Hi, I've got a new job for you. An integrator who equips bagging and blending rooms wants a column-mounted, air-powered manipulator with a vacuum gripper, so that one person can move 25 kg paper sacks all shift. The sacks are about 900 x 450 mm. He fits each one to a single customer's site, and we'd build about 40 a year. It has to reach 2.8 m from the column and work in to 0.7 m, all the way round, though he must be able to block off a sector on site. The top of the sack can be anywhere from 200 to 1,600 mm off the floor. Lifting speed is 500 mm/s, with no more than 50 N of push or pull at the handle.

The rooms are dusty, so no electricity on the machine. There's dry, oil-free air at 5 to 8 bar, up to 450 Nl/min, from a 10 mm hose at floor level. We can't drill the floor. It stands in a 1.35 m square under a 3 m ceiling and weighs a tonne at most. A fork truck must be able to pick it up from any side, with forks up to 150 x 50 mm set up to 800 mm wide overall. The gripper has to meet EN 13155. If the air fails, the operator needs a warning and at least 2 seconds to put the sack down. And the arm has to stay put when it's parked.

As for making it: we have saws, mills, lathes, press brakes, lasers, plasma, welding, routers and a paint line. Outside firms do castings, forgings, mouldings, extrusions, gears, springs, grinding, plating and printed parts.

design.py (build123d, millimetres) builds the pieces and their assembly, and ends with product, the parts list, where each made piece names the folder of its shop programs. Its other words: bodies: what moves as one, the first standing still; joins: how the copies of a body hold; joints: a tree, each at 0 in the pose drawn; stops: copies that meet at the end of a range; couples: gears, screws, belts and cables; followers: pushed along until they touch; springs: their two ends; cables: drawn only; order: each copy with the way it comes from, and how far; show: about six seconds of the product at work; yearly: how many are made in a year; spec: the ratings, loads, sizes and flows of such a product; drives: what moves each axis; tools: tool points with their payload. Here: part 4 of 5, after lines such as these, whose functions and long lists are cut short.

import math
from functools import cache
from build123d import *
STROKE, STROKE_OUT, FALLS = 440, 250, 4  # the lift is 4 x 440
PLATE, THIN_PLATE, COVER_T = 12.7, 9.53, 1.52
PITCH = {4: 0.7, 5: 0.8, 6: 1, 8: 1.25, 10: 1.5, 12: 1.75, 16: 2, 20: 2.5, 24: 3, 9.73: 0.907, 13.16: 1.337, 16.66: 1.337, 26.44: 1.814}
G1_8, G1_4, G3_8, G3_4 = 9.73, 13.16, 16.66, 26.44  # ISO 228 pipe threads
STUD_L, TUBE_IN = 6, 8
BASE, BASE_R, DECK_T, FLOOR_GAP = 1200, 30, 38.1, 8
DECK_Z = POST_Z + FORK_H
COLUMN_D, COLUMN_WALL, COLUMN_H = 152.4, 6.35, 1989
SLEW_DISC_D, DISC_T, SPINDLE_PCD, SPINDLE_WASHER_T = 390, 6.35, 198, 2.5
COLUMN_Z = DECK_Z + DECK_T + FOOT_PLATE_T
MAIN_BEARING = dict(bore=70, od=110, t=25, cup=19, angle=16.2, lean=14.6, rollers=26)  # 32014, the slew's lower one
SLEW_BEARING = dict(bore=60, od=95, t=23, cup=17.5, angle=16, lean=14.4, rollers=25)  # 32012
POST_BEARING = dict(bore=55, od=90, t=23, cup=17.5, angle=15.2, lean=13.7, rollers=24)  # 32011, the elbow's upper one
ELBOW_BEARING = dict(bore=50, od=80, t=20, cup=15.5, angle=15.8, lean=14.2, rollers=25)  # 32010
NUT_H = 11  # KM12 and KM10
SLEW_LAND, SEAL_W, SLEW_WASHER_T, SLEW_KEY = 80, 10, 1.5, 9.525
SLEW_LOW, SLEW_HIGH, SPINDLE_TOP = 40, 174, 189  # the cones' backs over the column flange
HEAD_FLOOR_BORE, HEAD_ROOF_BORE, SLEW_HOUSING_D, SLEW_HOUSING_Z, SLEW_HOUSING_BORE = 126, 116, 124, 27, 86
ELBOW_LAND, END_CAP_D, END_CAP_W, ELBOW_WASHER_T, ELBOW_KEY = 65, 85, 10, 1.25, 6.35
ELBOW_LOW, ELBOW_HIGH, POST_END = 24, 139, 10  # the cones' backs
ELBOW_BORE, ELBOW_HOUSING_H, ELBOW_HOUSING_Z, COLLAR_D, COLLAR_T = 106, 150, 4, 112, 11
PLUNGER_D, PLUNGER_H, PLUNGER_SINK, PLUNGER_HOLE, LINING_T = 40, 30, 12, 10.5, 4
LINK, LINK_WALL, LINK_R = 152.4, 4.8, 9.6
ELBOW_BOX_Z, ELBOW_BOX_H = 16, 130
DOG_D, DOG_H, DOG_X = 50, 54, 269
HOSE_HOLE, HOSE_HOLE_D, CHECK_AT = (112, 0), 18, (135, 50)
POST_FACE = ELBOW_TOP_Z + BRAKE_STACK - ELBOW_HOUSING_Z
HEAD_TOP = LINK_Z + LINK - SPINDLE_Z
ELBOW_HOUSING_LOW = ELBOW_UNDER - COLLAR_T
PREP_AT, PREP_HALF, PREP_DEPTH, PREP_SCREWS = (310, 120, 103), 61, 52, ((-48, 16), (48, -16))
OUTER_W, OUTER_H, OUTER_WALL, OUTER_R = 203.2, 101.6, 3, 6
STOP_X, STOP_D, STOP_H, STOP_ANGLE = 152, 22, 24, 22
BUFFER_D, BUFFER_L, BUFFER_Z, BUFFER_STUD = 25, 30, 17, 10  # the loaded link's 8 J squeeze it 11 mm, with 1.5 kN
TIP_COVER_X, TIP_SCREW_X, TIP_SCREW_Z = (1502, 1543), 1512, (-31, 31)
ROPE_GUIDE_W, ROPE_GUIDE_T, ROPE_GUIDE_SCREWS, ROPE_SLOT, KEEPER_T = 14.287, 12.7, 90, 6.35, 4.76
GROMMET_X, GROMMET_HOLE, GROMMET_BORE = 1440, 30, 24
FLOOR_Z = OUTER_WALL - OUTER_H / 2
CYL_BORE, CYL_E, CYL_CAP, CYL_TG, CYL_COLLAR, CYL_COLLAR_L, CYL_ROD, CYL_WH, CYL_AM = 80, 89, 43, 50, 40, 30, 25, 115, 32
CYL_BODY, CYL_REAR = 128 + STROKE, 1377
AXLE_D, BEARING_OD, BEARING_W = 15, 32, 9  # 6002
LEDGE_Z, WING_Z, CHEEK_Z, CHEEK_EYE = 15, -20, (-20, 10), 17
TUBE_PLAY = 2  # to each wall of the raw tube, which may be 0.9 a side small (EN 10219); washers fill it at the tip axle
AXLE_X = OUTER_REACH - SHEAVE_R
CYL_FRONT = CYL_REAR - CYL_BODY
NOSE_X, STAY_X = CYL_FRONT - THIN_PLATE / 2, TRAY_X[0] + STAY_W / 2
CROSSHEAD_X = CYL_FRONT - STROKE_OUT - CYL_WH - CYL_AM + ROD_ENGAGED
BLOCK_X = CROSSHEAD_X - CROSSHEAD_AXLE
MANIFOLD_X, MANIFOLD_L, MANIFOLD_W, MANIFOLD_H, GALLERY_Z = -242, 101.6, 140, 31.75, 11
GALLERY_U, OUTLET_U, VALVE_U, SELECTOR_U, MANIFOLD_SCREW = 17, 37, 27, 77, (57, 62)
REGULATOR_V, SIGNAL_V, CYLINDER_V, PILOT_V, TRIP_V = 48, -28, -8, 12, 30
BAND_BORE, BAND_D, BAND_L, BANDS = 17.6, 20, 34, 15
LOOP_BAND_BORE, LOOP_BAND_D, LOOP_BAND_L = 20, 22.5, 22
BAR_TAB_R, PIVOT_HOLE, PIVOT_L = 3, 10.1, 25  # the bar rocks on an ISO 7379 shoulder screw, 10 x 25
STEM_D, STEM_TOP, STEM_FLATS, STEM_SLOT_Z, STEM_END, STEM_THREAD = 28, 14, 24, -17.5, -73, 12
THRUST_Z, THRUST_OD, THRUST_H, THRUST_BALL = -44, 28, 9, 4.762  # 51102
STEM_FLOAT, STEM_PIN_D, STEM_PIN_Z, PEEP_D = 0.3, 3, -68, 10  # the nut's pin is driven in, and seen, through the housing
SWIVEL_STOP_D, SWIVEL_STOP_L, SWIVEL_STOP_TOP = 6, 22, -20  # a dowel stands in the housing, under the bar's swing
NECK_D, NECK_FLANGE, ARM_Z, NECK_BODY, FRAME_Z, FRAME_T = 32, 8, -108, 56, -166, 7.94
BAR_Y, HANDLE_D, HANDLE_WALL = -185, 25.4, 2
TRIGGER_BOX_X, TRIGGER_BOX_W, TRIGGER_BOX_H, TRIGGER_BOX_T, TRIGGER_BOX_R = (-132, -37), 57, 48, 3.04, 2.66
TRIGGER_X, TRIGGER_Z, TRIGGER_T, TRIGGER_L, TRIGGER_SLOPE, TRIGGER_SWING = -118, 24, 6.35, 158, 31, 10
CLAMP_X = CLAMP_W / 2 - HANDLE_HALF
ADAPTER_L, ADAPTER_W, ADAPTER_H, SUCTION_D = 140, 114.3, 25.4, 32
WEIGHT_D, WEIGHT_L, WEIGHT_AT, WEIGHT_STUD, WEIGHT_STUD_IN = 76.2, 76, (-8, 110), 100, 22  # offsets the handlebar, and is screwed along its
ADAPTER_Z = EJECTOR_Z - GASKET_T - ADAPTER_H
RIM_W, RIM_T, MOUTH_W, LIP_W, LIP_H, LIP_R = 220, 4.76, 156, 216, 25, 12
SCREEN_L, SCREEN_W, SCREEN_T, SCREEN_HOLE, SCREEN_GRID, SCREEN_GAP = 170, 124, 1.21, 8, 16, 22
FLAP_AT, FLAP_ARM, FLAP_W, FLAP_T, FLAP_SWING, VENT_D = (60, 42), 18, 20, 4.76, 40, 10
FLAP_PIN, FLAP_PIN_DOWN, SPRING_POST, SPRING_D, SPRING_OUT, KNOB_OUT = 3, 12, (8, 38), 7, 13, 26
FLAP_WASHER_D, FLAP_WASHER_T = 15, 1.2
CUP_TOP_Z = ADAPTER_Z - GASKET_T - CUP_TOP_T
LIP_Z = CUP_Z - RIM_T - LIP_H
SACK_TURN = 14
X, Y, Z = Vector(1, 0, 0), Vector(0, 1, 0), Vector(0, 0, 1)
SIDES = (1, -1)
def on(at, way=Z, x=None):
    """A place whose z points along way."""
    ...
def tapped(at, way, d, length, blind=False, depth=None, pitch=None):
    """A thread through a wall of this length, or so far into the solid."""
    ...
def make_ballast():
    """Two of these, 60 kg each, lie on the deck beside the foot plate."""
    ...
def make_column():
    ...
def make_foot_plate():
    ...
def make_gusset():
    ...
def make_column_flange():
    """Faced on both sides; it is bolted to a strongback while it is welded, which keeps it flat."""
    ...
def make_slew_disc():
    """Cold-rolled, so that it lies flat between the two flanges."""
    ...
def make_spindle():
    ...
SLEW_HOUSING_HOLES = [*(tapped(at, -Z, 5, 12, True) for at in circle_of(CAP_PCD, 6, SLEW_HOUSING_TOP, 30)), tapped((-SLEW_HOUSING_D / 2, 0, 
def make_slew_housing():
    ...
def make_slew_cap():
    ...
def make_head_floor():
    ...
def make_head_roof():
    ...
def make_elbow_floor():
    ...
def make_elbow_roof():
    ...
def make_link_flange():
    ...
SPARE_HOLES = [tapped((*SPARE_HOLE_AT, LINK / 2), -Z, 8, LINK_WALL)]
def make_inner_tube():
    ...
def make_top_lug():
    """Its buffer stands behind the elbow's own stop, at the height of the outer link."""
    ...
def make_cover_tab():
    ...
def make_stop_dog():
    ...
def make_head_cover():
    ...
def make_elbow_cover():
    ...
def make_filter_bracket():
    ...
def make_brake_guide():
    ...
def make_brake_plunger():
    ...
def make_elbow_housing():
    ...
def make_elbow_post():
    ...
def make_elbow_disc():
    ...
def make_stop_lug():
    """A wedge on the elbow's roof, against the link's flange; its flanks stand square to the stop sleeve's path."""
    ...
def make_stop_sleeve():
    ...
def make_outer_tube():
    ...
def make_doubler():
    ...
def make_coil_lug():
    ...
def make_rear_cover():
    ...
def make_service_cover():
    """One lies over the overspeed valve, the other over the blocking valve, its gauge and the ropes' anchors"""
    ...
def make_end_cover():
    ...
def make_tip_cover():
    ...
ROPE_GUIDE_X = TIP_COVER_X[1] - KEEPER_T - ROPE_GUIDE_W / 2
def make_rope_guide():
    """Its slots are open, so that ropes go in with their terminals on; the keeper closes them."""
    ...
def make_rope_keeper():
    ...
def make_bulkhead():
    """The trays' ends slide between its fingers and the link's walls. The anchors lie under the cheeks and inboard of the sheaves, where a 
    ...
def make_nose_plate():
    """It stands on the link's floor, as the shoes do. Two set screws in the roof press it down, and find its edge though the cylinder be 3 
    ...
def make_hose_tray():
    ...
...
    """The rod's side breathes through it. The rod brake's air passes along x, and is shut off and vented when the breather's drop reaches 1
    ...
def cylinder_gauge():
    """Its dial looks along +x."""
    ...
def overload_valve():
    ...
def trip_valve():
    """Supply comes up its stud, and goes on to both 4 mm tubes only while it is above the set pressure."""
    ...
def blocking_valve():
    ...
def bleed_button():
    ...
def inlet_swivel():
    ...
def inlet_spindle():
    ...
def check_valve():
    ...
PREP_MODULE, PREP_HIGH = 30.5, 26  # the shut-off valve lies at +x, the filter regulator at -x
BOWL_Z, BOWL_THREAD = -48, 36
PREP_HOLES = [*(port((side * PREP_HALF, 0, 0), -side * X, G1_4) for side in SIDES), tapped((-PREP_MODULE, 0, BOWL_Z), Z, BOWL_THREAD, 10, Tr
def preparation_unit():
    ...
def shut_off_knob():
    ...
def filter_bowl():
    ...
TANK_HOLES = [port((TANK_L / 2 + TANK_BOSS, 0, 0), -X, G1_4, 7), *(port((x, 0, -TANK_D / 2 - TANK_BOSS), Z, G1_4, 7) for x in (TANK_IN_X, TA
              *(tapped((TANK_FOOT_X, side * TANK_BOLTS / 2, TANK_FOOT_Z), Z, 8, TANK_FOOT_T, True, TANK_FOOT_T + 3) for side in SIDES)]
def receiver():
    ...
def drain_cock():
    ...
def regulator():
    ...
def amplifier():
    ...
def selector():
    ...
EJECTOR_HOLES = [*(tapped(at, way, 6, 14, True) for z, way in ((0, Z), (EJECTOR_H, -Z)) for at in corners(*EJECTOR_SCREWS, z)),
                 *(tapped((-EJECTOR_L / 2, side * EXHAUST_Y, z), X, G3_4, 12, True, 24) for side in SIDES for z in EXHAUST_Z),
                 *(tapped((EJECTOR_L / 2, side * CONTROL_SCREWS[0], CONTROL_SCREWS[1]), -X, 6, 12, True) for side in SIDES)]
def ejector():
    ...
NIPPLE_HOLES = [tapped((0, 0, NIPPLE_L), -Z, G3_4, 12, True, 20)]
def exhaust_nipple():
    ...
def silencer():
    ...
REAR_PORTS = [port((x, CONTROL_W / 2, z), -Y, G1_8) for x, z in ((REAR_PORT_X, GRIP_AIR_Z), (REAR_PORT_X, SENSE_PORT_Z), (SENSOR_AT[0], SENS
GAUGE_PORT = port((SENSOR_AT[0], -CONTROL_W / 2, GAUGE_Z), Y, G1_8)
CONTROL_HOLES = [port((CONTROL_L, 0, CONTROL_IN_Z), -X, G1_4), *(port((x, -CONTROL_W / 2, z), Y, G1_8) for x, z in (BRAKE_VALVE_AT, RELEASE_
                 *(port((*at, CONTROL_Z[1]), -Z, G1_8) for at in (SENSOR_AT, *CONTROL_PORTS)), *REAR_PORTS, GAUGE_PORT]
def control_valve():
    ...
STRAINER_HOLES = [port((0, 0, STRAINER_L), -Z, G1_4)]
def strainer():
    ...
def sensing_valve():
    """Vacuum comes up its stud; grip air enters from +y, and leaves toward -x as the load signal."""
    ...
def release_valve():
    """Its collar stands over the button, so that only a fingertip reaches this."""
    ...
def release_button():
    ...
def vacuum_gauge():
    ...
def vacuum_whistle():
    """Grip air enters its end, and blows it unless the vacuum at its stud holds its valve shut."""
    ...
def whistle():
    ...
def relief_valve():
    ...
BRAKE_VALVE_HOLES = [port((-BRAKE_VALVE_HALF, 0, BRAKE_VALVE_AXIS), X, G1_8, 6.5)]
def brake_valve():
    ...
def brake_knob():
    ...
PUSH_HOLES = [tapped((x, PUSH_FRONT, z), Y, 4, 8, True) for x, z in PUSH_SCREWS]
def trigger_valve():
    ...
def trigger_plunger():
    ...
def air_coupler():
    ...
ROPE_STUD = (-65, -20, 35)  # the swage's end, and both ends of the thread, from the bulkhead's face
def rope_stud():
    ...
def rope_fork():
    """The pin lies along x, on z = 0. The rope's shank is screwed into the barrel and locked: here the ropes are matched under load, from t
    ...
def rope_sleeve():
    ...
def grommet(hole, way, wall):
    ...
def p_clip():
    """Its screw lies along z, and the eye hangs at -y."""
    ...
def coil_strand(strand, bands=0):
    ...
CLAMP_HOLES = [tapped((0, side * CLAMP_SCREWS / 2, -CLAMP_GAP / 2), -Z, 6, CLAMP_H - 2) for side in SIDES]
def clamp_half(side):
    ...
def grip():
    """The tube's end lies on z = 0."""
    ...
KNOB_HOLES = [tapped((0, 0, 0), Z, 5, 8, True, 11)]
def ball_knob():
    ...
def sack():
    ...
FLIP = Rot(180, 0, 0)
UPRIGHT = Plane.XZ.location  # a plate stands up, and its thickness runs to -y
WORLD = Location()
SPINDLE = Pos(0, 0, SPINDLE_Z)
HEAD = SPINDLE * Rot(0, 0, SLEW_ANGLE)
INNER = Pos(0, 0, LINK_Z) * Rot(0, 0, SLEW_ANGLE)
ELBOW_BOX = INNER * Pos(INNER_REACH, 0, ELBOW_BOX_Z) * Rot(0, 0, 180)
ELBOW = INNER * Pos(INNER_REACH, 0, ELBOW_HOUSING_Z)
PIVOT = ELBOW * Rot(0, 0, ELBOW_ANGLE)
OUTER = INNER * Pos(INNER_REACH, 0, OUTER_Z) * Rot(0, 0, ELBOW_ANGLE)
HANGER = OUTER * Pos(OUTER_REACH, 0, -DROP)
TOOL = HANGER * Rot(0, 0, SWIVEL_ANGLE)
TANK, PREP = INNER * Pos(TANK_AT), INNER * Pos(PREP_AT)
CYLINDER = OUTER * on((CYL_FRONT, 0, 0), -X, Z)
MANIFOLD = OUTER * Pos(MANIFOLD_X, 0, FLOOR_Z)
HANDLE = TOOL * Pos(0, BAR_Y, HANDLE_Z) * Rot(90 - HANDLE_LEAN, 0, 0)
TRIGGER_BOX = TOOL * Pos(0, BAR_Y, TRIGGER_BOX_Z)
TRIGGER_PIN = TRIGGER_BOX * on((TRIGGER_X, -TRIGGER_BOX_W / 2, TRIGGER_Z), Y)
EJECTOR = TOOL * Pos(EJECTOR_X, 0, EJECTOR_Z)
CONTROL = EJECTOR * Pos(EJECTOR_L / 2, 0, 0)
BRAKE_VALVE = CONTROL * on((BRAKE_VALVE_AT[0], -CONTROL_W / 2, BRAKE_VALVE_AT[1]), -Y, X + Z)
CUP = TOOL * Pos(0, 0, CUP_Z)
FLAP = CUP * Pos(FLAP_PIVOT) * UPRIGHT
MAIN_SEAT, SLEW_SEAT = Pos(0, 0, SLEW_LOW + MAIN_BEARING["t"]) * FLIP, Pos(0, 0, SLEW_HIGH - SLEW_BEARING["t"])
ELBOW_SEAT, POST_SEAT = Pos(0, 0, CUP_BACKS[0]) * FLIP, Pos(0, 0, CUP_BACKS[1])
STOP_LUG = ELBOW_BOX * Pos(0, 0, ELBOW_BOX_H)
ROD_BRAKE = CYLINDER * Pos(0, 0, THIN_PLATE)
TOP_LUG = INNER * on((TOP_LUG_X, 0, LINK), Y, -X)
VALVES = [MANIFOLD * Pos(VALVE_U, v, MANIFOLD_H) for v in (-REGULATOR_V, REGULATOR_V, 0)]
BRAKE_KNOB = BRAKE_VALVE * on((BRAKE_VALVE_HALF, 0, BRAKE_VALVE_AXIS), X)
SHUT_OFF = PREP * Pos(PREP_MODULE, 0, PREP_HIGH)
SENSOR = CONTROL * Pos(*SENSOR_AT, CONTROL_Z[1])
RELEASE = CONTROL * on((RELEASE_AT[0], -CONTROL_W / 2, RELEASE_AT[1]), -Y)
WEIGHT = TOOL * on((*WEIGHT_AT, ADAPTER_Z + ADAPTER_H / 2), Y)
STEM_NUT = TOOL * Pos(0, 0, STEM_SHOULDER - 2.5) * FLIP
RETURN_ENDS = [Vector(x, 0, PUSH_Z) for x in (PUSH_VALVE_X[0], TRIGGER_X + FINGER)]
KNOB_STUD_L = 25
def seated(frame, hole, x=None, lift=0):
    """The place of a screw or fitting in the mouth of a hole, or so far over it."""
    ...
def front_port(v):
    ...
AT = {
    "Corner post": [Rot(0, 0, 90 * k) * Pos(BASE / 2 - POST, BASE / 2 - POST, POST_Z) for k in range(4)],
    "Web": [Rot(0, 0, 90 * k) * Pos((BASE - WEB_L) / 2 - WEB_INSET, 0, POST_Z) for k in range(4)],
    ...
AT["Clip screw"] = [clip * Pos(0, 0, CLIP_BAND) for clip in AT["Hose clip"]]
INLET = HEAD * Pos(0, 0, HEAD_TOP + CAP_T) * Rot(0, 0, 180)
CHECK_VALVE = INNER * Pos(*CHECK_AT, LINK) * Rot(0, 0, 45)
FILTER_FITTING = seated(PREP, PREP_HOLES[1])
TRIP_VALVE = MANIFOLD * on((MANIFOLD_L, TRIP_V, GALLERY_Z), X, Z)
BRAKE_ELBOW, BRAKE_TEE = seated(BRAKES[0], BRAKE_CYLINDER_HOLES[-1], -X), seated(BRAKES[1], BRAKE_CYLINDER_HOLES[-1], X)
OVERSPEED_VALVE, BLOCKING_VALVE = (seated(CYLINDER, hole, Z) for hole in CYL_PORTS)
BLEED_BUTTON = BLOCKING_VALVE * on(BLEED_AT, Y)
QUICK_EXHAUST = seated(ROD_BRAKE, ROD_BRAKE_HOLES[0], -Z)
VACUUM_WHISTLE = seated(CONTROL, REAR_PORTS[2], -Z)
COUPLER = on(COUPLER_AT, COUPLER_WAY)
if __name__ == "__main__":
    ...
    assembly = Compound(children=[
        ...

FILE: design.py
        *[place * foot_pad() for place in AT["Foot pad"]],  # Foot pad
        *[place * foot_stud() for place in AT["Foot stud"]],  # Foot stud
        *[place * nut(20, 18) for place in AT["Foot nut"]],  # Foot nut
        Pos(0, 0, DECK_Z + DECK_T) * make_foot_plate(),  # Foot plate-1
        Pos(0, 0, COLUMN_Z) * make_column(),  # Column-1
        *[place * make_gusset() for place in AT["Gusset"]],  # Gusset
        Pos(0, 0, COLUMN_Z + COLUMN_H) * make_column_flange(),  # Column flange-1
        *[place * ring(25, 44, 4) for place in AT["Column washer"]],  # Column washer
        *[place * hex_bolt(24, 50) for place in AT["Column bolt"]],  # Column bolt
        *[place * make_ballast() for place in AT["Ballast"]],  # Ballast
        *[place * hex_bolt(12, 45) for place in AT["Ballast bolt"]],  # Ballast bolt
        SPINDLE * make_slew_disc(),  # Slew disc-1
        SPINDLE * make_spindle(),  # Spindle-1
        *[place * ring(13, 24, SPINDLE_WASHER_T) for place in AT["Spindle washer"]],  # Spindle washer
        *[place * hex_bolt(12, 45) for place in AT["Spindle bolt"]],  # Spindle bolt
        HEAD * MAIN_SEAT * bearing_cup(MAIN_BEARING),  # Main bearing cup-1
        SPINDLE * MAIN_SEAT * bearing_cone(MAIN_BEARING),  # Main bearing cone-1
        HEAD * SLEW_SEAT * bearing_cup(SLEW_BEARING),  # Slew bearing cup-1
        SPINDLE * SLEW_SEAT * bearing_cone(SLEW_BEARING),  # Slew bearing cone-1
        HEAD * Pos(0, 0, SLEW_HOUSING_Z) * shaft_seal(SLEW_LAND, MAIN_BEARING["od"], SEAL_W),  # Slew seal-1
        SPINDLE * Pos(0, 0, SLEW_HIGH) * tab_washer(SLEW_BEARING, SLEW_WASHER_T, SLEW_KEY),  # Slew tab washer-1
        SPINDLE * Pos(0, 0, SLEW_HIGH + SLEW_WASHER_T) * shaft_nut(SLEW_BEARING),  # Slew nut-1
        HEAD * make_slew_housing(),  # Slew housing-1
        seated(HEAD, SLEW_HOUSING_HOLES[-1]) * grease_nipple(),  # Grease nipple-1
        HEAD * Pos(0, 0, HEAD_TOP) * make_slew_cap(),  # Slew cap-1
        *[place * cap_screw(5, 20) for place in AT["Cap screw"]],  # Cap screw
        INNER * make_head_floor(),  # Head floor-1
        INNER * Pos(0, 0, LINK - PLATE) * make_head_roof(),  # Head roof-1
        INNER * Pos(*HOSE_HOLE, LINK) * grommet(HOSE_HOLE_D, 11, PLATE),  # Roof grommet-1
        *[place * make_link_flange() for place in AT["Link flange"]],  # Link flange
        INNER * Pos(0, 0, LINK / 2) * make_inner_tube(),  # Inner tube-1
        INNER * Pos(DOG_X, 0, -DOG_H) * make_stop_dog(),  # Stop dog-1
        TOP_LUG * make_top_lug(),  # Top lug-1
        seated(INNER * Pos(0, 0, LINK / 2), SPARE_HOLES[0]) * cap_screw(8, 8),  # Blanking screw-1
        ELBOW_BOX * make_elbow_floor(),  # Elbow floor-1
        ELBOW_BOX * Pos(0, 0, ELBOW_BOX_H - PLATE) * make_elbow_roof(),  # Elbow roof-1
        ELBOW * make_elbow_housing(),  # Elbow housing-1
        STOP_LUG * make_stop_lug(),  # Stop lug-1
        *[place * make_cover_tab() for place in AT["Cover tab"]],  # Cover tab
        INNER * Pos(0, 0, LINK / 2) * make_head_cover(),  # Head cover-1
        ELBOW_BOX * Pos(0, 0, ELBOW_BOX_H / 2) * make_elbow_cover(),  # Elbow cover-1
        *[place * button_screw(5, 10) for place in AT["Box cover screw"]],  # Box cover screw
        *[place * brake_cylinder() for place in AT["Brake cylinder"]],  # Brake cylinder
        *[place * brake_rod() for place in AT["Brake rod"]],  # Brake rod
        *[place * make_brake_guide() for place in AT["Brake guide"]],  # Brake guide
        *[place * cap_screw(6, 60) for place in AT["Brake screw"]],  # Brake screw
        *[place * rubber_buffer() for place in AT["Buffer"]],  # Buffer
        *[place * make_brake_plunger() for place in AT["Brake plunger"]],  # Brake plunger
        *[place * cap_screw(10, 30) for place in AT["Plunger screw"]],  # Plunger screw
        *[place * ring(18, PLUNGER_D - 1, LINING_T) for place in AT["Brake lining"]],  # Brake lining
        BRAKE_ELBOW * push_in_elbow(G1_8, 6),  # Brake elbow-1
        BRAKE_TEE * push_in_elbow(G1_8, 6, SIDES),  # Brake tee-1
        COUPLER * air_coupler(),  # Air coupler-1
        INLET * inlet_swivel(),  # Inlet swivel-1
        INLET * inlet_spindle(),  # Inlet spindle-1
        CHECK_VALVE * check_valve(),  # Check valve-1
        INNER * Pos(PREP_AT[0], LINK / 2, PREP_AT[2]) * make_filter_bracket(),  # Filter bracket-1
        *[place * clinch_nut() for place in AT["Clinch nut"]],  # Clinch nut
        *[place * button_screw(5, 8) for place in AT["Bracket screw"]],  # Bracket screw
        PREP * preparation_unit(),  # Preparation unit-1
        SHUT_OFF * shut_off_knob(),  # Shut-off knob-1
        PREP * Pos(-PREP_MODULE, 0, BOWL_Z) * filter_bowl(),  # Filter bowl-1
        *[place * cap_screw(5, 60) for place in AT["Preparation screw"]],  # Preparation screw
        FILTER_FITTING * push_in(G1_4, 10),  # Filter fitting-1
        TANK * receiver(),  # Receiver-1
        *[place * hex_bolt(8, 25) for place in AT["Receiver bolt"]],  # Receiver bolt
        seated(TANK, TANK_HOLES[2], -X) * drain_cock(),  # Drain cock-1
        *[place * push_in_elbow(G1_4, 10) for place in AT["Main elbow"]],  # Main elbow
        *[place * push_in_elbow(G1_4, 6) for place in AT["Union elbow"]],  # Union elbow
        ELBOW * POST_SEAT * bearing_cup(POST_BEARING),  # Post bearing cup-1
        PIVOT * POST_SEAT * bearing_cone(POST_BEARING),  # Post bearing cone-1
        ELBOW * ELBOW_SEAT * bearing_cup(ELBOW_BEARING),  # Elbow bearing cup-1
        PIVOT * ELBOW_SEAT * bearing_cone(ELBOW_BEARING),  # Elbow bearing cone-1
        ELBOW * Pos(0, 0, ELBOW_HOUSING_H) * FLIP * shaft_seal(ELBOW_LAND, POST_BEARING["od"], SEAL_W),  # Elbow seal-1
        ELBOW * Pos(0, 0, ELBOW_HOUSING_LOW) * end_cap(),  # Elbow end cap-1
        PIVOT * make_elbow_post(),  # Elbow post-1
        *[place * o_ring() for place in AT["Union O-ring"]],  # Union O-ring
        PIVOT * Pos(0, 0, ELBOW_LOW) * FLIP * tab_washer(ELBOW_BEARING, ELBOW_WASHER_T, ELBOW_KEY),  # Elbow tab washer-1
        PIVOT * Pos(0, 0, ELBOW_LOW - ELBOW_WASHER_T) * FLIP * shaft_nut(ELBOW_BEARING),  # Elbow nut-1
        PIVOT * Pos(0, 0, POST_FACE) * make_elbow_disc(),  # Elbow disc-1
        OUTER * make_outer_tube(),  # Outer tube-1
        OUTER * Pos(0, 0, FLOOR_Z) * make_doubler(),  # Doubler-1
        *[place * make_coil_lug() for place in AT["Coil lug"]],  # Coil lug
        *[place * cap_screw(10, 40) for place in AT["Post screw"]],  # Post screw

        OUTER * Pos(STOP_X, 0, -OUTER_H / 2 - STOP_H) * make_stop_sleeve(),  # Stop sleeve-1
        OUTER * Pos(STOP_X, 0, -OUTER_H / 2 - STOP_H) * FLIP * cap_screw(12, 40),  # Stop screw-1
        MANIFOLD * make_manifold(),  # Manifold-1
        *[place * cap_screw(6, 12) for place in AT["Manifold screw"]],  # Manifold screw
        *[place * set_screw(G1_8, 8) for place in AT["Manifold plug"]],  # Manifold plug
        *[place * push_in(G1_8, 6) for place in AT["Signal fitting"]],  # Signal fitting
        front_port(CYLINDER_V) * push_in(G1_4, 8),  # Lift fitting-1
        TRIP_VALVE * trip_valve(),  # Trip valve-1
        front_port(PILOT_V) * overload_valve(),  # Overload valve-1
        *[place * regulator() for place in AT["Pilot regulator"]],  # Pilot regulator
        VALVES[2] * amplifier(),  # Amplifier-1
        MANIFOLD * Pos(SELECTOR_U, 0, MANIFOLD_H) * selector(),  # Selector-1
        *[place * cap_screw(4, 16) for place in AT["Valve screw"]],  # Valve screw
        CYLINDER * lift_cylinder(),  # Lift cylinder-1
        CYLINDER * Pos(0, 0, CYL_WH + STROKE_OUT) * lift_rod(),  # Lift rod-1
        BLOCKING_VALVE * blocking_valve(),  # Blocking valve-1
        BLEED_BUTTON * bleed_button(),  # Bleed button-1
        seated(CYLINDER, CYL_GAUGE_PORT, X) * cylinder_gauge(),  # Cylinder gauge-1
        OVERSPEED_VALVE * overspeed_valve(),  # Overspeed valve-1
        ROD_BRAKE * rod_brake(),  # Rod brake-1
        *[place * cap_screw(10, 120) for place in AT["Rod brake screw"]],  # Rod brake screw
        QUICK_EXHAUST * quick_exhaust(),  # Quick exhaust-1
        OUTER * on((CYL_FRONT - THIN_PLATE, 0, 0), X, Y) * make_nose_plate(),  # Nose plate-1
        OUTER * on((CYL_REAR, 0, 0), X, Y) * make_bulkhead(),  # Bulkhead-1
        *[place * make_cheek() for place in AT["Cheek"]],  # Cheek
        *[place * cap_screw(10, 25) for place in AT["Cylinder screw"]],  # Cylinder screw
        OUTER * on((CROSSHEAD_X, 0, 0), X, Y) * nut(20, 10),  # Rod nut-1
        OUTER * Pos(CROSSHEAD_X, 0, 0) * make_crosshead(),  # Crosshead-1
        *[place * make_roof_skid() for place in AT["Roof skid"]],  # Roof skid
        OUTER * Pos(BLOCK_X, 0, AXLE_D / 2 + 10) * set_screw(6, 10),  # Axle set screw-1
        OUTER * on((BLOCK_X, 0, 0), Y) * make_block_axle(),  # Block axle-1
        OUTER * on((AXLE_X, 0, 0), Y) * make_tip_axle(),  # Tip axle-1
        *[place * make_sheave() for place in AT["Sheave"]],  # Sheave
        *[place * circlip() for place in AT["Sheave circlip"]],  # Sheave circlip
        *[place * ring(21, BEARING_OD, BEARING_W) for place in AT["Bearing outer ring"]],  # Bearing outer ring
        *[place * ring(AXLE_D, 20.4, BEARING_W) for place in AT["Bearing inner ring"]],  # Bearing inner ring
        *[place * make_spacer() for place in AT["Spacer"]],  # Spacer
        *[place * make_end_spacer() for place in AT["End spacer"]],  # End spacer
        *[place * make_shoe() for place in AT["Shoe"]],  # Shoe
        OUTER * Pos(0, 0, LEDGE_Z) * make_hose_tray(),  # Hose tray-1
        OUTER * Pos(0, 0, LEDGE_Z) * make_feed_tray(),  # Feed tray-1
        OUTER * Pos(STAY_X, 0, LEDGE_Z) * make_tray_stay(),  # Tray stay-1
        *[place * button_screw(4, 8) for place in AT["Tray screw"]],  # Tray screw
        *[place * rope_stud() for place in AT["Rope stud"]],  # Rope stud
        *[place * nut(8, 6.8) for place in AT["Stud nut"]],  # Stud nut
        *[place * button_screw(8, 20) for place in AT["Axle screw"]],  # Axle screw
        *[place * ring(8.4, 24, TUBE_PLAY) for place in AT["Axle washer"]],  # Axle washer
        *[place * set_screw(5, 12) for place in AT["Nose screw"]],  # Nose screw
        *[place * nut(5, 2.5) for place in AT["Nose nut"]],  # Nose nut
        *[place * make_service_cover() for place in AT["Service cover"]],  # Service cover
        *[place * button_screw(5, 6) for place in AT["Service cover screw"]],  # Service cover screw
        OUTER * Pos(GROMMET_X, 0, OUTER_H / 2) * grommet(GROMMET_HOLE, GROMMET_BORE, OUTER_WALL),  # Grommet-1
        OUTER * make_rear_cover(),  # Rear cover-1
        OUTER * make_end_cover(),  # End cover-1
        OUTER * make_tip_cover(),  # Tip cover-1
        *[place * button_screw(5, 6) for place in AT["Link cover screw"]],  # Link cover screw
        OUTER * Pos(ROPE_GUIDE_X, 0, (ROPE_GUIDE_T - OUTER_H) / 2) * make_rope_guide(),  # Rope guide-1
        OUTER * on((TIP_COVER_X[1] - KEEPER_T, 0, (ROPE_GUIDE_T - OUTER_H) / 2), X, Y) * make_rope_keeper(),  # Rope keeper-1
        *[place * button_screw(4, 16) for place in AT["Rope guide screw"]],  # Rope guide screw
        *[place * p_clip() for place in AT["Hose clip"]],  # Hose clip
        *[place * button_screw(5, 8) for place in AT["Clip screw"]],  # Clip screw
        HANGER * coil_strand("supply"),  # Supply coil-1
        HANGER * coil_strand("signal"),  # Signal coil-1
        HANGER * coil_strand("brake", BANDS),  # Brake coil-1
        *[place * ring(LOOP_BAND_BORE, LOOP_BAND_D, LOOP_BAND_L) for place in AT["Hose band"]],  # Hose band
        *[place * rope_fork() for place in AT["Rope fork"]],  # Rope fork
        *[place * rope_sleeve() for place in AT["Rope sleeve"]],  # Rope sleeve
        *[place * button_screw(8, 30) for place in AT["Fork screw"]],  # Fork screw
        *[place * nut(8, 6.8, 2.4) for place in AT["Fork nut"]],  # Fork nut
        HANGER * on((-THIN_PLATE / 2, 0, 0), X, Y) * make_hanger_bar(),  # Hanger bar-1
        HANGER * make_stem(),  # Stem-1
        HANGER * on((STEM_FLATS / 2, 0, 0), X) * shoulder_screw(),  # Hanger bolt-1
        HANGER * on((STEM_FLATS / 2 - PIVOT_L, 0, 0), -X) * nut(8, 6.8, 2.4),  # Hanger nut-1
        TOOL * make_swivel_housing(),  # Swivel housing-1
        TOOL * Pos(0, 0, THRUST_Z) * FLIP * thrust_washer(AXLE_D + 1, THRUST_OD),  # Thrust housing washer-1
        TOOL * Pos(0, 0, THRUST_Z - THRUST_H / 2) * thrust_balls(),  # Thrust balls-1
        HANGER * Pos(0, 0, THRUST_Z - THRUST_H) * thrust_washer(AXLE_D, THRUST_OD - 0.2),  # Thrust shaft washer-1
        HANGER * Pos(0, 0, THRUST_Z - THRUST_H) * FLIP * ring(13, 24, 2.5),  # Stem washer-1
        STEM_NUT * castle_nut(),  # Stem nut-1
        TOOL * on((-9, 0, STEM_PIN_Z), X) * dowel(STEM_PIN_D, 18),  # Stem pin-1
        *[place * dowel(SWIVEL_STOP_D, SWIVEL_STOP_L) for place in AT["Swivel stop"]],  # Swivel stop
        TOOL * make_neck(),  # Neck-1
        *[place * cap_screw(5, 55) for place in AT["Swivel screw"]],  # Swivel screw
        TOOL * Pos(0, 0, FRAME_Z - FRAME_T) * make_frame_plate(),  # Frame plate-1
        TOOL * Pos(0, 0, ARM_Z) * make_handle_arm(),  # Handle arm-1
        HANDLE * make_handlebar(),  # Handlebar-1
        *[place * grip() for place in AT["Grip"]],  # Grip
        *[place * clamp_half(1) for place in AT["Clamp top"]],  # Clamp top
        *[place * clamp_half(-1) for place in AT["Clamp bottom"]],  # Clamp bottom
        *[place * cap_screw(6, 45) for place in AT["Clamp screw"]],  # Clamp screw
        TOOL * Pos(CLAMP_X, BAR_Y, ARM_Z) * make_clamp_riser(),  # Clamp riser-1
        TRIGGER_BOX * make_trigger_box(),  # Trigger box-1
        TRIGGER_BOX * trigger_valve(),  # Trigger valve-1
        TRIGGER_BOX * trigger_plunger(),  # Trigger valve plunger-1
        TRIGGER_BOX * on(RETURN_ENDS[1], X) * make_trigger_spring(),  # Trigger spring-1
        *[place * button_screw(4, 10) for place in AT["Trigger valve screw"]],  # Trigger valve screw
        TRIGGER_BOX * Pos(TRIGGER_X, TRIGGER_T / 2, TRIGGER_Z) * UPRIGHT * make_trigger(),  # Trigger-1
        TRIGGER_PIN * clevis_pin(),  # Trigger pin-1
        TRIGGER_PIN * Pos(0, 0, TRIGGER_BOX_W / 2) * make_trigger_hub(),  # Trigger hub-1
        TRIGGER_PIN * Pos(0, 0, PIN_GROOVE_Z - 0.35) * e_clip(),  # Trigger clip-1
        EJECTOR * ejector(),  # Ejector-1
        *[place * cap_screw(6, 20) for place in AT["Ejector screw"]],  # Ejector screw
        *[place * exhaust_nipple() for place in AT["Exhaust nipple"]],  # Exhaust nipple
        *[place * silencer() for place in AT["Silencer"]],  # Silencer
        CONTROL * control_valve(),  # Control valve-1
        *[place * cap_screw(6, 100) for place in AT["Control valve screw"]],  # Control valve screw
        seated(CONTROL, CONTROL_HOLES[0]) * strainer(),  # Strainer-1
        SENSOR * sensing_valve(),  # Sensing valve-1
        RELEASE * release_valve(),  # Release valve-1
        RELEASE * release_button(),  # Release button-1
        seated(CONTROL, GAUGE_PORT, Z) * vacuum_gauge(),  # Vacuum gauge-1
        VACUUM_WHISTLE * vacuum_whistle(),  # Vacuum whistle-1
        seated(CONTROL, REAR_PORTS[3], -Z) * whistle(),  # Warning whistle-1
        BRAKE_VALVE * brake_valve(),  # Brake valve-1
        BRAKE_KNOB * brake_knob(),  # Brake knob-1
        seated(BRAKE_VALVE, BRAKE_VALVE_HOLES[0]) * muffler(G1_8, 22),  # Brake muffler-1
        *[place * make_gasket() for place in AT["Gasket"]],  # Gasket
        TOOL * Pos(0, 0, ADAPTER_Z) * make_adapter(),  # Adapter-1
        seated(TOOL * Pos(0, 0, ADAPTER_Z), ADAPTER_HOLES[-1]) * relief_valve(),  # Relief valve-1
        WEIGHT * Pos(0, 0, ADAPTER_W / 2 - WEIGHT_STUD_IN + WEIGHT_STUD - WEIGHT_AT[1]) * rod(16, WEIGHT_STUD),  # Counterweight stud-1
        WEIGHT * FLIP * nut(16, 8),  # Counterweight nut-1
        WEIGHT * make_counterweight(),  # Counterweight-1
        TOOL * Pos(0, 0, CUP_TOP_Z) * make_cup_top(),  # Cup top-1
        CUP * make_cup_wall(),  # Cup wall-1
        CUP * Pos(0, 0, -RIM_T) * make_cup_rim(),  # Cup rim-1
        TOOL * Pos(0, 0, LIP_Z) * make_lip(),  # Lip-1
        TOOL * Pos(0, 0, CUP_TOP_Z - SCREEN_GAP - SCREEN_T) * make_screen(),  # Screen-1
        *[place * ring(6.4, 12, SCREEN_GAP) for place in AT["Screen spacer"]],  # Screen spacer
        *[place * cap_screw(6, 70) for place in AT["Cup screw"]],  # Cup screw
        FLAP * make_vent_flap(),  # Vent flap-1
        FLAP * Pos(0, 0, FLAP_T + 0.1) * ring(5.3, FLAP_WASHER_D, FLAP_WASHER_T),  # Flap washer-1
        FLAP * Pos(0, 0, FLAP_T + 0.1 + FLAP_WASHER_T) * button_screw(5, 12),  # Flap screw-1
        *[place * nut(5, 2.5) for place in AT["Flap nut"]],  # Flap nut
        *[place * dowel(FLAP_PIN, 8) for place in AT["Flap stop"]],  # Flap stop
        FLAP * Pos(0, -FLAP_ARM, KNOB_STUD_L + 0.5) * rod(5, KNOB_STUD_L),  # Knob stud-1
        FLAP * Pos(0, -FLAP_ARM, KNOB_OUT - 7) * ball_knob(),  # Flap knob-1
        CUP * on(on_wall(*SPRING_POST) - Y * 16.5, -Y) * button_screw(4, 20),  # Spring post-1
        CUP * on(on_wall(*SPRING_POST), -Y) * nut(4, 2),  # Spring post nut-1
        CUP * on(SPRING_ENDS[0] + SPRING_WAY * 2, SPRING_WAY) * make_flap_spring(),  # Flap spring-1
        TOOL * Pos(0, 0, LIP_Z) * Rot(0, 0, SACK_TURN) * sack(),  # Sack-1
    ])


# ---------------------------------------------------------------- the product

def point(frame, at=(0, 0, 0)):
    return [round(v, 3) for v in (frame * Pos(Vector(at))).position]


def heading(frame, way=Z):
    return [round(v, 6) for v in (frame * Pos(Vector(way).normalized())).position - frame.position]


def nth(name, *numbers):
    return [f"{name}-{n}" for n in numbers]


def each(*names):
    return [copy for name in names for copy in nth(name, *range(1, len(AT.get(name, [name])) + 1))]


def join(kind, copies, others):
    """Each of the copies to each of the others."""
    return [[a, b, kind] for a in copies for b in others]


def pairs(kind, copies, others):
    return [[a, b, kind] for a, b in zip(copies, others)]


def put(copies, frame=WORLD, way=Z, travel=60):
    return {"put": copies, "from": heading(frame, way), "travel": travel}


def fit(name, travel, *numbers):
    """Copies that go in along their own z; those that lie alike share a step."""
    steps = {}
    for n in numbers or range(1, len(AT[name]) + 1):
        steps.setdefault(tuple(round(v, 4) + 0 for v in heading(AT[name][n - 1])), []).append(n)
    return [put(nth(name, *found), AT[name][found[0] - 1], Z, travel) for found in steps.values()]


def first(*copies):
    return {"put": list(copies)}


def group(name, *steps):
    return {"group": name, "steps": list(steps)}


def made(folder, material, finish, **more):
    return dict(folder=folder, material=material, finish=finish, **more)


def unit(name, material, finish, grams, *threads, **more):
    return dict(bought=name, material=material, finish=finish, grams=grams, **({"threads": list(threads)} if threads else {}), **more)


def male(d, length=STUD_L, start=0, pitch=None):
    return {"male": True, "d": d, "pitch": pitch or PITCH[d], "from": [0, 0, start], "to": [0, 0, start - length]}


def females(holes):
    return [{"male": False, "d": h["tap"], "pitch": h["pitch"], "from": h["at"], "to": list(Vector(h["at"]) + Vector(h["along"]) * h["tap_depth"])} for h in holes]


S235, C45, STAINLESS, GALVANISED, ALUMINIUM, SHEET_ALUMINIUM, ACETAL = "mild steel S235", "steel C45", "stainless steel 304", "galvanised steel DX51D", "aluminium 6061-T6", "aluminium 5052-H32", "acetal (POM)"
ORANGE, ANTHRACITE, PALE_GREY, ZINC, BRIGHT, BLACK = "#e94a1c paint", "#2a3039 paint", "#b9bcba paint", "zinc steel", "bright steel", "black plastic"
BLUE, BEARING_STEEL = "#1668c9 plastic", "bearing steel 100Cr6"
FOOT = "levelling foot M20 x 120, base 76, 2000 kg"
SLEW_ROLLERS, ELBOW_ROLLERS, THRUST = "taper roller bearing 32012, 60 x 95 x 23", "taper roller bearing 32010, 50 x 80 x 20", "thrust ball bearing 51102, 15 x 28 x 9"
MAIN_ROLLERS, POST_ROLLERS = "taper roller bearing 32014, 70 x 110 x 25", "taper roller bearing 32011, 55 x 90 x 23"
BLOCKING = "pilot-operated blocking valve G3/8 with a hand bleed button, 8 mm tube, 4 mm pilot, 10 bar"
ROTARY_INLET, BLEED_VALVE = "rotary air union on an M12 post, 10 mm push-in, 10 bar", "2/2 bleed valve with shrouded push button and spring return, G1/8, 10 bar"
BRAKE_CYLINDER, LIFT_CYLINDER = "compact air cylinder 63 x 10, ISO 21287, single-acting with spring return, 10 bar", "low-friction round air cylinder 80 x 440, 89 across, with a long hardened rod for a brake and a gauge port, 10 bar"
PREPARATION = "air preparation unit G1/4, 10 bar: lockable venting shut-off valve, reverse-flow filter regulator with gauge and automatic drain"
TUBE_CLAMP, PUSH_VALVE, KNOB_VALVE = "two-part tube clamp for 25.4 mm, M6", "3/2 air valve with plunger and spring return, 6 mm push-in, 10 bar", "3/2 air valve with push-pull knob and detent, G1/8, 10 bar"

PIECES = {
    "Sole": made("sole", S235, ANTHRACITE),
    "Corner post": made("corner_post", S235, ANTHRACITE),
    "Web": made("web", S235, ANTHRACITE),
    "Centre post": made("centre_post", S235, ANTHRACITE),
    "Deck": made("deck", S235, ANTHRACITE),
    "Ballast": made("ballast", S235, ANTHRACITE),
    "Foot plate": made("foot_plate", S235, ANTHRACITE),
    "Column": made("column", S235, ANTHRACITE),
    "Gusset": made("gusset", S235, ANTHRACITE),
    "Column flange": made("column_flange", S235, ORANGE),
    "Slew disc": made("slew_disc", STAINLESS, "stainless steel"),
    "Spindle": made("spindle", C45, BRIGHT, threads=[male(SLEW_BEARING["bore"], SPINDLE_TOP - SLEW_HIGH, SPINDLE_TOP, 2)]),
    "Slew housing": made("slew_housing", S235, ORANGE),
    "Slew cap": made("slew_cap", S235, ORANGE),
    "Head floor": made("head_floor", S235, ORANGE),
    "Head roof": made("head_roof", S235, ORANGE),
    "Link flange": made("link_flange", S235, ORANGE),
    "Inner tube": made("inner_tube", S235, ORANGE),
    "Stop dog": made("stop_dog", S235, ORANGE),
    "Elbow floor": made("elbow_floor", S235, ORANGE),
    "Elbow roof": made("elbow_roof", S235, ORANGE),
    "Elbow housing": made("elbow_housing", S235, ORANGE),
    "Cover tab": made("cover_tab", S235, ORANGE),
    "Head cover": made("head_cover", STAINLESS, "stainless steel"),
    "Elbow cover": made("elbow_cover", STAINLESS, "stainless steel"),
    "Brake guide": made("brake_guide", S235, "blackened steel"),
    "Brake plunger": made("brake_plunger", C45, BRIGHT),
    "Top lug": made("top_lug", S235, ORANGE),
    "Stop lug": made("stop_lug", S235, ORANGE),
    "Filter bracket": made("filter_bracket", S235, ORANGE),
    "Elbow post": made("elbow_post", C45, BRIGHT, threads=[male(ELBOW_BEARING["bore"], ELBOW_LOW - POST_END, ELBOW_LOW, 1.5)]),
    "Elbow disc": made("elbow_disc", STAINLESS, "stainless steel"),
    "Outer tube": made("outer_tube", S235, ORANGE),
    "Doubler": made("doubler", S235, ORANGE),
    "Coil lug": made("coil_lug", S235, ORANGE),
    "Stop sleeve": made("stop_sleeve", C45, ZINC),
    "Manifold": made("manifold", ALUMINIUM, "aluminium"),
    "Nose plate": made("nose_plate", S235, ZINC),
    "Bulkhead": made("bulkhead", S235, ORANGE),
    "Cheek": made("cheek", S235, ORANGE),
    "Crosshead": made("crosshead", ALUMINIUM, "aluminium"),
    "Roof skid": made("roof_skid", ACETAL, "white plastic"),
    "Block axle": made("block_axle", C45, BRIGHT),
    "Tip axle": made("tip_axle", C45, BRIGHT),
    "Sheave": made("sheave", ALUMINIUM, "aluminium"),
    "Spacer": made("spacer", ALUMINIUM, "aluminium"),
    "End spacer": made("end_spacer", ALUMINIUM, "aluminium"),
    "Shoe": made("shoe", ACETAL, "white plastic"),
    "Rear cover": made("rear_cover", GALVANISED, ZINC),
    "End cover": made("end_cover", GALVANISED, ZINC),
    "Tip cover": made("tip_cover", GALVANISED, ZINC),
    "Service cover": made("service_cover", GALVANISED, ZINC),
    "Rope guide": made("rope_guide", ACETAL, "#2f5f47 plastic"),
    "Rope keeper": made("rope_keeper", ACETAL, "#2f5f47 plastic"),
    "Hanger bar": made("hanger_bar", S235, ORANGE),
    "Stem": made("stem", C45, ZINC),
    "Swivel housing": made("swivel_housing", S235, ORANGE),
    "Neck": made("neck", S235, ORANGE),
    "Frame plate": made("frame_plate", S235, ORANGE),
    "Handle arm": made("handle_arm", S235, ORANGE),
    "Handlebar": made("handlebar", S235, ORANGE),
    "Clamp riser": made("clamp_riser", ALUMINIUM, "aluminium"),
    "Trigger box": made("trigger_box", S235, ORANGE),
    "Trigger": made("trigger", S235, ORANGE),
    "Trigger hub": made("trigger_hub", S235, ORANGE),
    "Trigger spring": made("trigger_spring", "spring steel", "blackened steel"),
    "Counterweight": made("counterweight", S235, PALE_GREY),
    "Hose tray": made("hose_tray", GALVANISED, ZINC),
    "Feed tray": made("feed_tray", GALVANISED, ZINC),
    "Tray stay": made("tray_stay", ALUMINIUM, "aluminium"),
    "Gasket": made("gasket", "rubber NBR", "black rubber"),
    "Adapter": made("adapter", ALUMINIUM, PALE_GREY),
    "Cup top": made("cup_top", SHEET_ALUMINIUM, PALE_GREY),
    "Cup wall": made("cup_wall", SHEET_ALUMINIUM, PALE_GREY, threads=females(CUP_WALL_HOLES[:2])),
    "Cup rim": made("cup_rim", SHEET_ALUMINIUM, PALE_GREY),
    "Lip": made("lip", "foam", "#d4532c plastic"),  # closed-cell EPDM; the vacuum squeezes it by a quarter, but it is drawn free
    "Screen": made("screen", STAINLESS, "stainless steel"),
    "Vent flap": made("vent_flap", SHEET_ALUMINIUM, "aluminium", threads=females(FLAP_HOLES[1:])),
    "Flap spring": made("flap_spring", STAINLESS, "stainless steel"),

    "Foot pad": unit(FOOT, "steel", "blackened steel", 210),
    "Foot stud": unit(FOOT, "steel", ZINC, 350, male(20, FOOT_STUD_TOP - FOOT_THREAD_Z, FOOT_STUD_TOP)),
    "Slew bearing cup": unit(SLEW_ROLLERS, BEARING_STEEL, "ground steel", 190),
    "Slew bearing cone": unit(SLEW_ROLLERS, BEARING_STEEL, "ground steel", 400),
    "Elbow bearing cup": unit(ELBOW_ROLLERS, BEARING_STEEL, "ground steel", 120),
    "Elbow bearing cone": unit(ELBOW_ROLLERS, BEARING_STEEL, "ground steel", 250),
    "Main bearing cup": unit(MAIN_ROLLERS, BEARING_STEEL, "ground steel", 270),
    "Main bearing cone": unit(MAIN_ROLLERS, BEARING_STEEL, "ground steel", 570),
    "Post bearing cup": unit(POST_ROLLERS, BEARING_STEEL, "ground steel", 180),
    "Post bearing cone": unit(POST_ROLLERS, BEARING_STEEL, "ground steel", 370),
    "Brake lining": unit("moulded friction lining 39 x 18 x 4, dry friction 0.42", "resin-bonded friction material", "#4a3626 plastic", 7),
    "Buffer": unit("rubber buffer 25 x 30 with an M6 stud, 70 Shore A", "rubber NR", "black rubber", 26, male(6, BUFFER_STUD)),
    "Slew seal": unit("rotary shaft seal 80 x 110 x 10, type A, nbr", "rubber NBR", "black rubber", 90),
    "Elbow seal": unit("rotary shaft seal 65 x 90 x 10, type A, nbr", "rubber NBR", "black rubber", 62),
    "Elbow end cap": unit("sealing end cap 85 x 10, nbr", "rubber NBR", "black rubber", 65),
    "Slew nut": unit("shaft nut KM12, M60 x 2, DIN 981", "steel", BRIGHT, 175, *females([tapped((0, 0, 0), Z, 60, NUT_H, True, pitch=2)])),
    "Elbow nut": unit("shaft nut KM10, M50 x 1.5, DIN 981", "steel", BRIGHT, 145, *females([tapped((0, 0, 0), Z, 50, NUT_H, True, pitch=1.5)])),
    "Slew tab washer": unit("tab washer MB12, DIN 5406", "steel", BRIGHT, 22),
    "Elbow tab washer": unit("tab washer MB10, DIN 5406", "steel", BRIGHT, 16),
    "Grease nipple": unit("straight cone-head lubricating nipple, M6", "steel", ZINC, 3, male(6, 5.5)),
    "Flap washer": unit("large washer 5.3 x 15 x 1.2", "stainless steel", "stainless steel", 1.5),
    "Axle washer": unit("large washer 8.4 x 24 x 2; shim rings make up the rest", "steel", ZINC, 6),
    "Stem nut": unit("castle nut M12, DIN 935", "steel", ZINC, 19, *females([tapped((0, 0, 0), Z, 12, 10, True)])),
    "Hanger bolt": unit("shoulder screw 10 x 25, M8, ISO 7379, 12.9", "steel", "blackened steel", 28, male(8, 13, -PIVOT_L)),
    "Spindle bolt": unit("hexagon bolt M12 x 45, ISO 4017, class 10.9, zinc flake", "steel", ZINC, 56, male(12, 45)),
    "Stem pin": unit("spring pin 3 x 18, ISO 8752", "spring steel", "blackened steel", 0.6),
    "Union O-ring": {"bought": "ORING 45x3"},
    "Bearing outer ring": {"bought": "BEARING 6002"},
    "Bearing inner ring": {"bought": "BEARING 6002"},
    "Sheave circlip": unit("internal circlip DIN 472 32 x 1.2", "spring steel", "blackened steel", 2.3, flexible=True),
    "Thrust housing washer": unit(THRUST, BEARING_STEEL, "ground steel", 8.9),
    "Thrust balls": unit(THRUST, BEARING_STEEL, BRIGHT, 6),
    "Thrust shaft washer": unit(THRUST, BEARING_STEEL, "ground steel", 9.1),
    "Brake cylinder": unit(BRAKE_CYLINDER, "aluminium", "aluminium", 690, *females(BRAKE_CYLINDER_HOLES)),
    "Brake rod": unit(BRAKE_CYLINDER, "stainless steel", "stainless steel", 160, *females(BRAKE_ROD_HOLES)),
    "Lift cylinder": unit(LIFT_CYLINDER, "aluminium", "aluminium", 4300, *females(CYL_HOLES)),
    "Lift rod": unit(LIFT_CYLINDER, "steel", "chrome", 2650, male(20, CYL_AM, CYL_AM, 1.5)),
    "Rod brake": unit("spring-applied rod brake for a 25 mm rod, 89 across, 3000 N static and dynamic both ways, open at 3 bar, 10 bar", "aluminium", "aluminium", 2100, *females(ROD_BRAKE_HOLES)),
    "Quick exhaust": unit("quick-exhaust valve G1/8 with silencer, elbow for 4 mm tube, 10 bar", "PBT", BLACK, 14, male(G1_8)),
    "Overspeed valve": unit("two-way overspeed valve G3/8 with a 6 mm breather: a diaphragm vents its 4 mm line for 2 s at 1.2 kPa, 10 bar", "aluminium", "aluminium", 85, male(G3_8)),
    "Overload valve": unit("pressure relief valve G1/8, set to 4 bar and sealed", "brass", "brass", 25, male(G1_8)),
    "Blocking valve": unit(BLOCKING, "brass", "nickel", 100, male(G3_8)),
    "Bleed button": unit(BLOCKING, "brass", "#b3202c paint", 3),
    "Cylinder gauge": unit("pressure gauge 23 mm, G1/8 below, 0 to 6 bar", "steel", BLACK, 25, male(G1_8)),
    "Air coupler": unit("quick coupler DN 7.2, 10 mm tube, 10 bar", "brass", "nickel", 90),
    "Inlet swivel": unit(ROTARY_INLET, "brass", "nickel", 290, male(12, 12)),
    "Inlet spindle": unit(ROTARY_INLET, "brass", BLACK, 40),
    "Check valve": unit("check valve on an M8 stud, 10 mm push-in, 10 bar", "brass", "nickel", 110, male(8, 10)),
    "Preparation unit": unit(PREPARATION, "aluminium", "#b4b5b0 paint", 850, *females(PREP_HOLES)),
    "Shut-off knob": unit(PREPARATION, "PA6", "#b3202c plastic", 40),
    "Filter bowl": unit(PREPARATION, "aluminium", "aluminium", 180, male(BOWL_THREAD, 8, 8, 1.5)),
    "Receiver": unit("air receiver 12 l, 11 bar, with foot and safety valve", "steel", ORANGE, 5300, *females(TANK_HOLES)),
    "Drain cock": unit("drain cock G1/4, angled, 16 bar", "brass", "nickel", 120, male(G1_4)),
    "Main elbow": unit("compact push-in L fitting, G1/4 to 10 mm tube, 10 bar", "PBT", BLACK, 24, male(G1_4)),
    "Union elbow": unit("compact push-in L fitting, G1/4 to 6 mm tube, 10 bar", "PBT", BLACK, 18, male(G1_4)),
    "Brake elbow": unit("compact push-in L fitting, G1/8 to 6 mm tube, 10 bar", "PBT", BLACK, 11, male(G1_8)),
    "Brake tee": unit("compact push-in T fitting, G1/8 to 6 mm tube, 10 bar", "PBT", BLACK, 14, male(G1_8)),
    "Filter fitting": unit("push-in fitting G1/4, 10 mm tube, 10 bar", "brass", "nickel", 20, male(G1_4)),
    "Lift fitting": unit("push-in fitting G1/4, 8 mm tube, 10 bar", "brass", "nickel", 17, male(G1_4)),
    "Signal fitting": unit("push-in fitting G1/8, 6 mm tube, 10 bar", "brass", "nickel", 9, male(G1_8)),
    "Trip valve": unit("3/2 pressure sequence valve G1/8, two 4 mm outlets, sealed: vents them under 3.6 bar, feeds them over 4, 10 bar", "brass", "nickel", 70, male(G1_8)),
    "Manifold plug": unit("taper screw plug DIN906 R1/8, steel", "steel", ZINC, 4, male(G1_8, 8)),
    "Pilot regulator": unit("precision pressure regulator for a manifold, with port seals and a locking knob, 0.1 to 8 bar", "aluminium", BLACK, 160),
    "Amplifier": unit("pilot-operated relieving regulator 1:1 for a manifold, with port seals, 10 bar", "aluminium", "aluminium", 170),
    "Selector": unit("air-piloted 3/2 selector valve for a manifold, with port seals, 10 bar", "aluminium", "aluminium", 190),
    "Rope stud": unit("swaged M8 stud terminal on 4 mm wire rope 7 x 19, 9 kN", "stainless steel", "stainless steel", 32, male(8, ROPE_STUD[2] - ROPE_STUD[1], ROPE_STUD[2])),
    "Rope fork": unit("adjustable fork terminal for 4 mm wire rope, 8 mm pin, 20 mm of take-up with a lock nut, 9 kN", "stainless steel", "stainless steel", 100),
    "Rope sleeve": unit("kink sleeve for 4 mm wire rope, 80 long", "rubber", "black rubber", 3),
    "Grommet": unit("rubber grommet for a 30 mm hole, 30 x 24, 3 mm panel", "rubber", "black rubber", 4),
    "Roof grommet": unit("long rubber grommet for an 18 mm hole, 18 x 11, 12.7 mm panel", "rubber", "black rubber", 4),
    "Foot nut": {"bought": "ISO4032 M20", "finish": "blackened steel"},
    "Hose clip": unit("plastic-coated steel hose clip for a 20 mm bundle, one M5 screw", "steel", "black rubber", 11),
    "Hose band": unit("spiral wrap for a 20 mm bundle, cut 22 long", "HDPE", "#11151f plastic", 1.5, flexible=True),
    "Supply coil": unit("spiral polyurethane air tube 10 x 7, 10 bar", "TPU", BLUE, 175, flexible=True),
    "Signal coil": unit("spiral polyurethane air tube 6 x 4, 10 bar", "TPU", "#3f8fe0 plastic", 72, flexible=True),
    "Brake coil": unit("spiral polyurethane air tube 6 x 4, 10 bar, with bands for the bundle", "TPU", "#11151f plastic", 110, flexible=True),
    "Clamp top": unit(TUBE_CLAMP, "aluminium", "aluminium", 54),
    "Clamp bottom": unit(TUBE_CLAMP, "aluminium", "aluminium", 55, *females(CLAMP_HOLES)),
    "Grip": unit("handle grip for 25.4 mm tube, 31 x 140", "rubber", "#26282d rubber", 44),

    "Trigger valve": unit(PUSH_VALVE, "aluminium", BLACK, 130, *females(PUSH_HOLES)),
    "Trigger valve plunger": unit(PUSH_VALVE, "stainless steel", "stainless steel", 4),
    "Trigger pin": unit("headed pin 6 x 60 with a groove for an E-clip", "stainless steel", "stainless steel", 13),
    "Ejector": unit("multistage vacuum ejector, uses 220 Nl/min at 5.5 bar, draws 700 Nl/min, 80 kPa, with vacuum non-return flap and four G3/4 exhausts", "aluminium", "#a3a4a3 paint", 1500, *females(EJECTOR_HOLES)),
    "Exhaust nipple": unit("extension nipple G3/4", "brass", "brass", 150, male(G3_4, 10), *females(NIPPLE_HOLES)),
    "Silencer": unit("through-flow silencer G3/4, 42 x 190", "PA6", "#101115 plastic", 110, male(G3_4, 10)),
    "Control valve": unit("air-piloted vacuum and blow-off valve block with grip memory, two-signal release, 1 s blow-off delay and face seals, G1/4, 10 bar", "PA6-GF30", "#2a2a2c plastic", 800, *females(CONTROL_HOLES)),
    "Strainer": unit("in-line air strainer G1/4, 10 bar", "aluminium", "#8fa9c4 paint", 45, male(G1_4), *females(STRAINER_HOLES)),
    "Sensing valve": unit("vacuum-piloted 3/2 valve G1/8, two 6 mm push-in ports, on at 15 kPa, off at 7 kPa", "PA6", "#16302c plastic", 45, male(G1_8)),
    "Release valve": unit(BLEED_VALVE, "aluminium", BLACK, 30, male(G1_8)),
    "Release button": unit(BLEED_VALVE, "PA6", BLACK, 3),
    "Vacuum gauge": unit("vacuum gauge 40 mm, G1/8 on a long neck at the back, 0 to 40 kPa, red under 12", "steel", BLACK, 75, male(G1_8)),
    "Vacuum whistle": unit("low-vacuum warning whistle G1/8, 6 mm push-in feed, sounds under 12 kPa, 10 bar", "aluminium", BLACK, 35, male(G1_8)),
    "Warning whistle": unit("low-pressure warning whistle G1/8, adjustable, 10 bar", "brass", "nickel", 40, male(G1_8)),
    "Relief valve": unit("vacuum relief valve G1/4, 30 kPa", "aluminium", "#8e1c18 paint", 50, male(G1_4)),
    "Brake valve": unit(KNOB_VALVE, "aluminium", BLACK, 50, male(G1_8), *females(BRAKE_VALVE_HOLES)),
    "Brake knob": unit(KNOB_VALVE, "PA6", "#e94a1c plastic", 4),
    "Brake muffler": unit("sintered muffler G1/8", "brass", "brass", 9, male(G1_8)),
    "Screen spacer": unit("aluminium spacer 6.4 x 12 x 22", "aluminium", "aluminium", 5),
    "Flap knob": unit("ball knob 16 mm, M5", "phenolic plastic", "#e94a1c plastic", 3, *females(KNOB_HOLES)),
    "Sack": unit("paper sack of 25 kg", "paper", "#c9ab88 paint", 25000, prop=True),

    **{name: {"bought": size, "finish": ZINC} for name, size in {
        "Column washer": "ISO7089 M24", "Column bolt": "ISO4017 M24x50", "Ballast bolt": "ISO4017 M12x45", "Spindle washer": "ISO7089 M12", "Blanking screw": "ISO4762 M8x8", "Cap screw": "ISO4762 M5x20", "Box cover screw": "ISO7380 M5x10",
        "Brake screw": "ISO4762 M6x60", "Clinch nut": "CLINCH M5", "Tray screw": "ISO7380 M4x8", "Plunger screw": "ISO4762 M10x30", "Bracket screw": "ISO7380 M5x8", "Preparation screw": "ISO4762 M5x60", "Receiver bolt": "ISO4017 M8x25",
        "Post screw": "ISO4762 M10x40", "Stop screw": "ISO4762 M12x40", "Manifold screw": "ISO4762 M6x12", "Valve screw": "ISO4762 M4x16", "Cylinder screw": "ISO4762 M10x25", "Rod nut": "ISO4035 M20x1.5",
        "Axle set screw": "ISO4026 M6x10", "Stud nut": "ISO4032 M8", "Axle screw": "ISO7380 M8x20", "Nose screw": "ISO4026 M5x12", "Nose nut": "ISO4035 M5", "Link cover screw": "ISO7380 M5x6", "Rope guide screw": "ISO7380 M4x16",
        "Clip screw": "ISO7380 M5x8", "Fork screw": "ISO7380 M8x30", "Fork nut": "ISO7040 M8", "Hanger nut": "ISO7040 M8", "Stem washer": "ISO7089 M12",
        "Swivel screw": "ISO4762 M5x55", "Clamp screw": "ISO4762 M6x45", "Trigger valve screw": "ISO7380 M4x10", "Trigger clip": "DIN6799 4", "Ejector screw": "ISO4762 M6x20",
        "Control valve screw": "ISO4762 M6x100", "Cup screw": "ISO4762 M6x70", "Flap screw": "ISO7380 M5x12", "Flap nut": "ISO4035 M5", "Flap stop": "ISO2338 3x8",
        "Knob stud": "ROD M5x25", "Spring post": "ISO7380 M4x20", "Spring post nut": "ISO4035 M4", "Rod brake screw": "ISO4762 M10x120", "Service cover screw": "ISO7380 M5x6",
        "Swivel stop": "ISO2338 6x22", "Counterweight stud": "ROD M16x100", "Counterweight nut": "ISO4035 M16"}.items()},
}

BRAKE_NAMES = ("slew brake", "elbow brake")
BODIES = {
    "base": [],
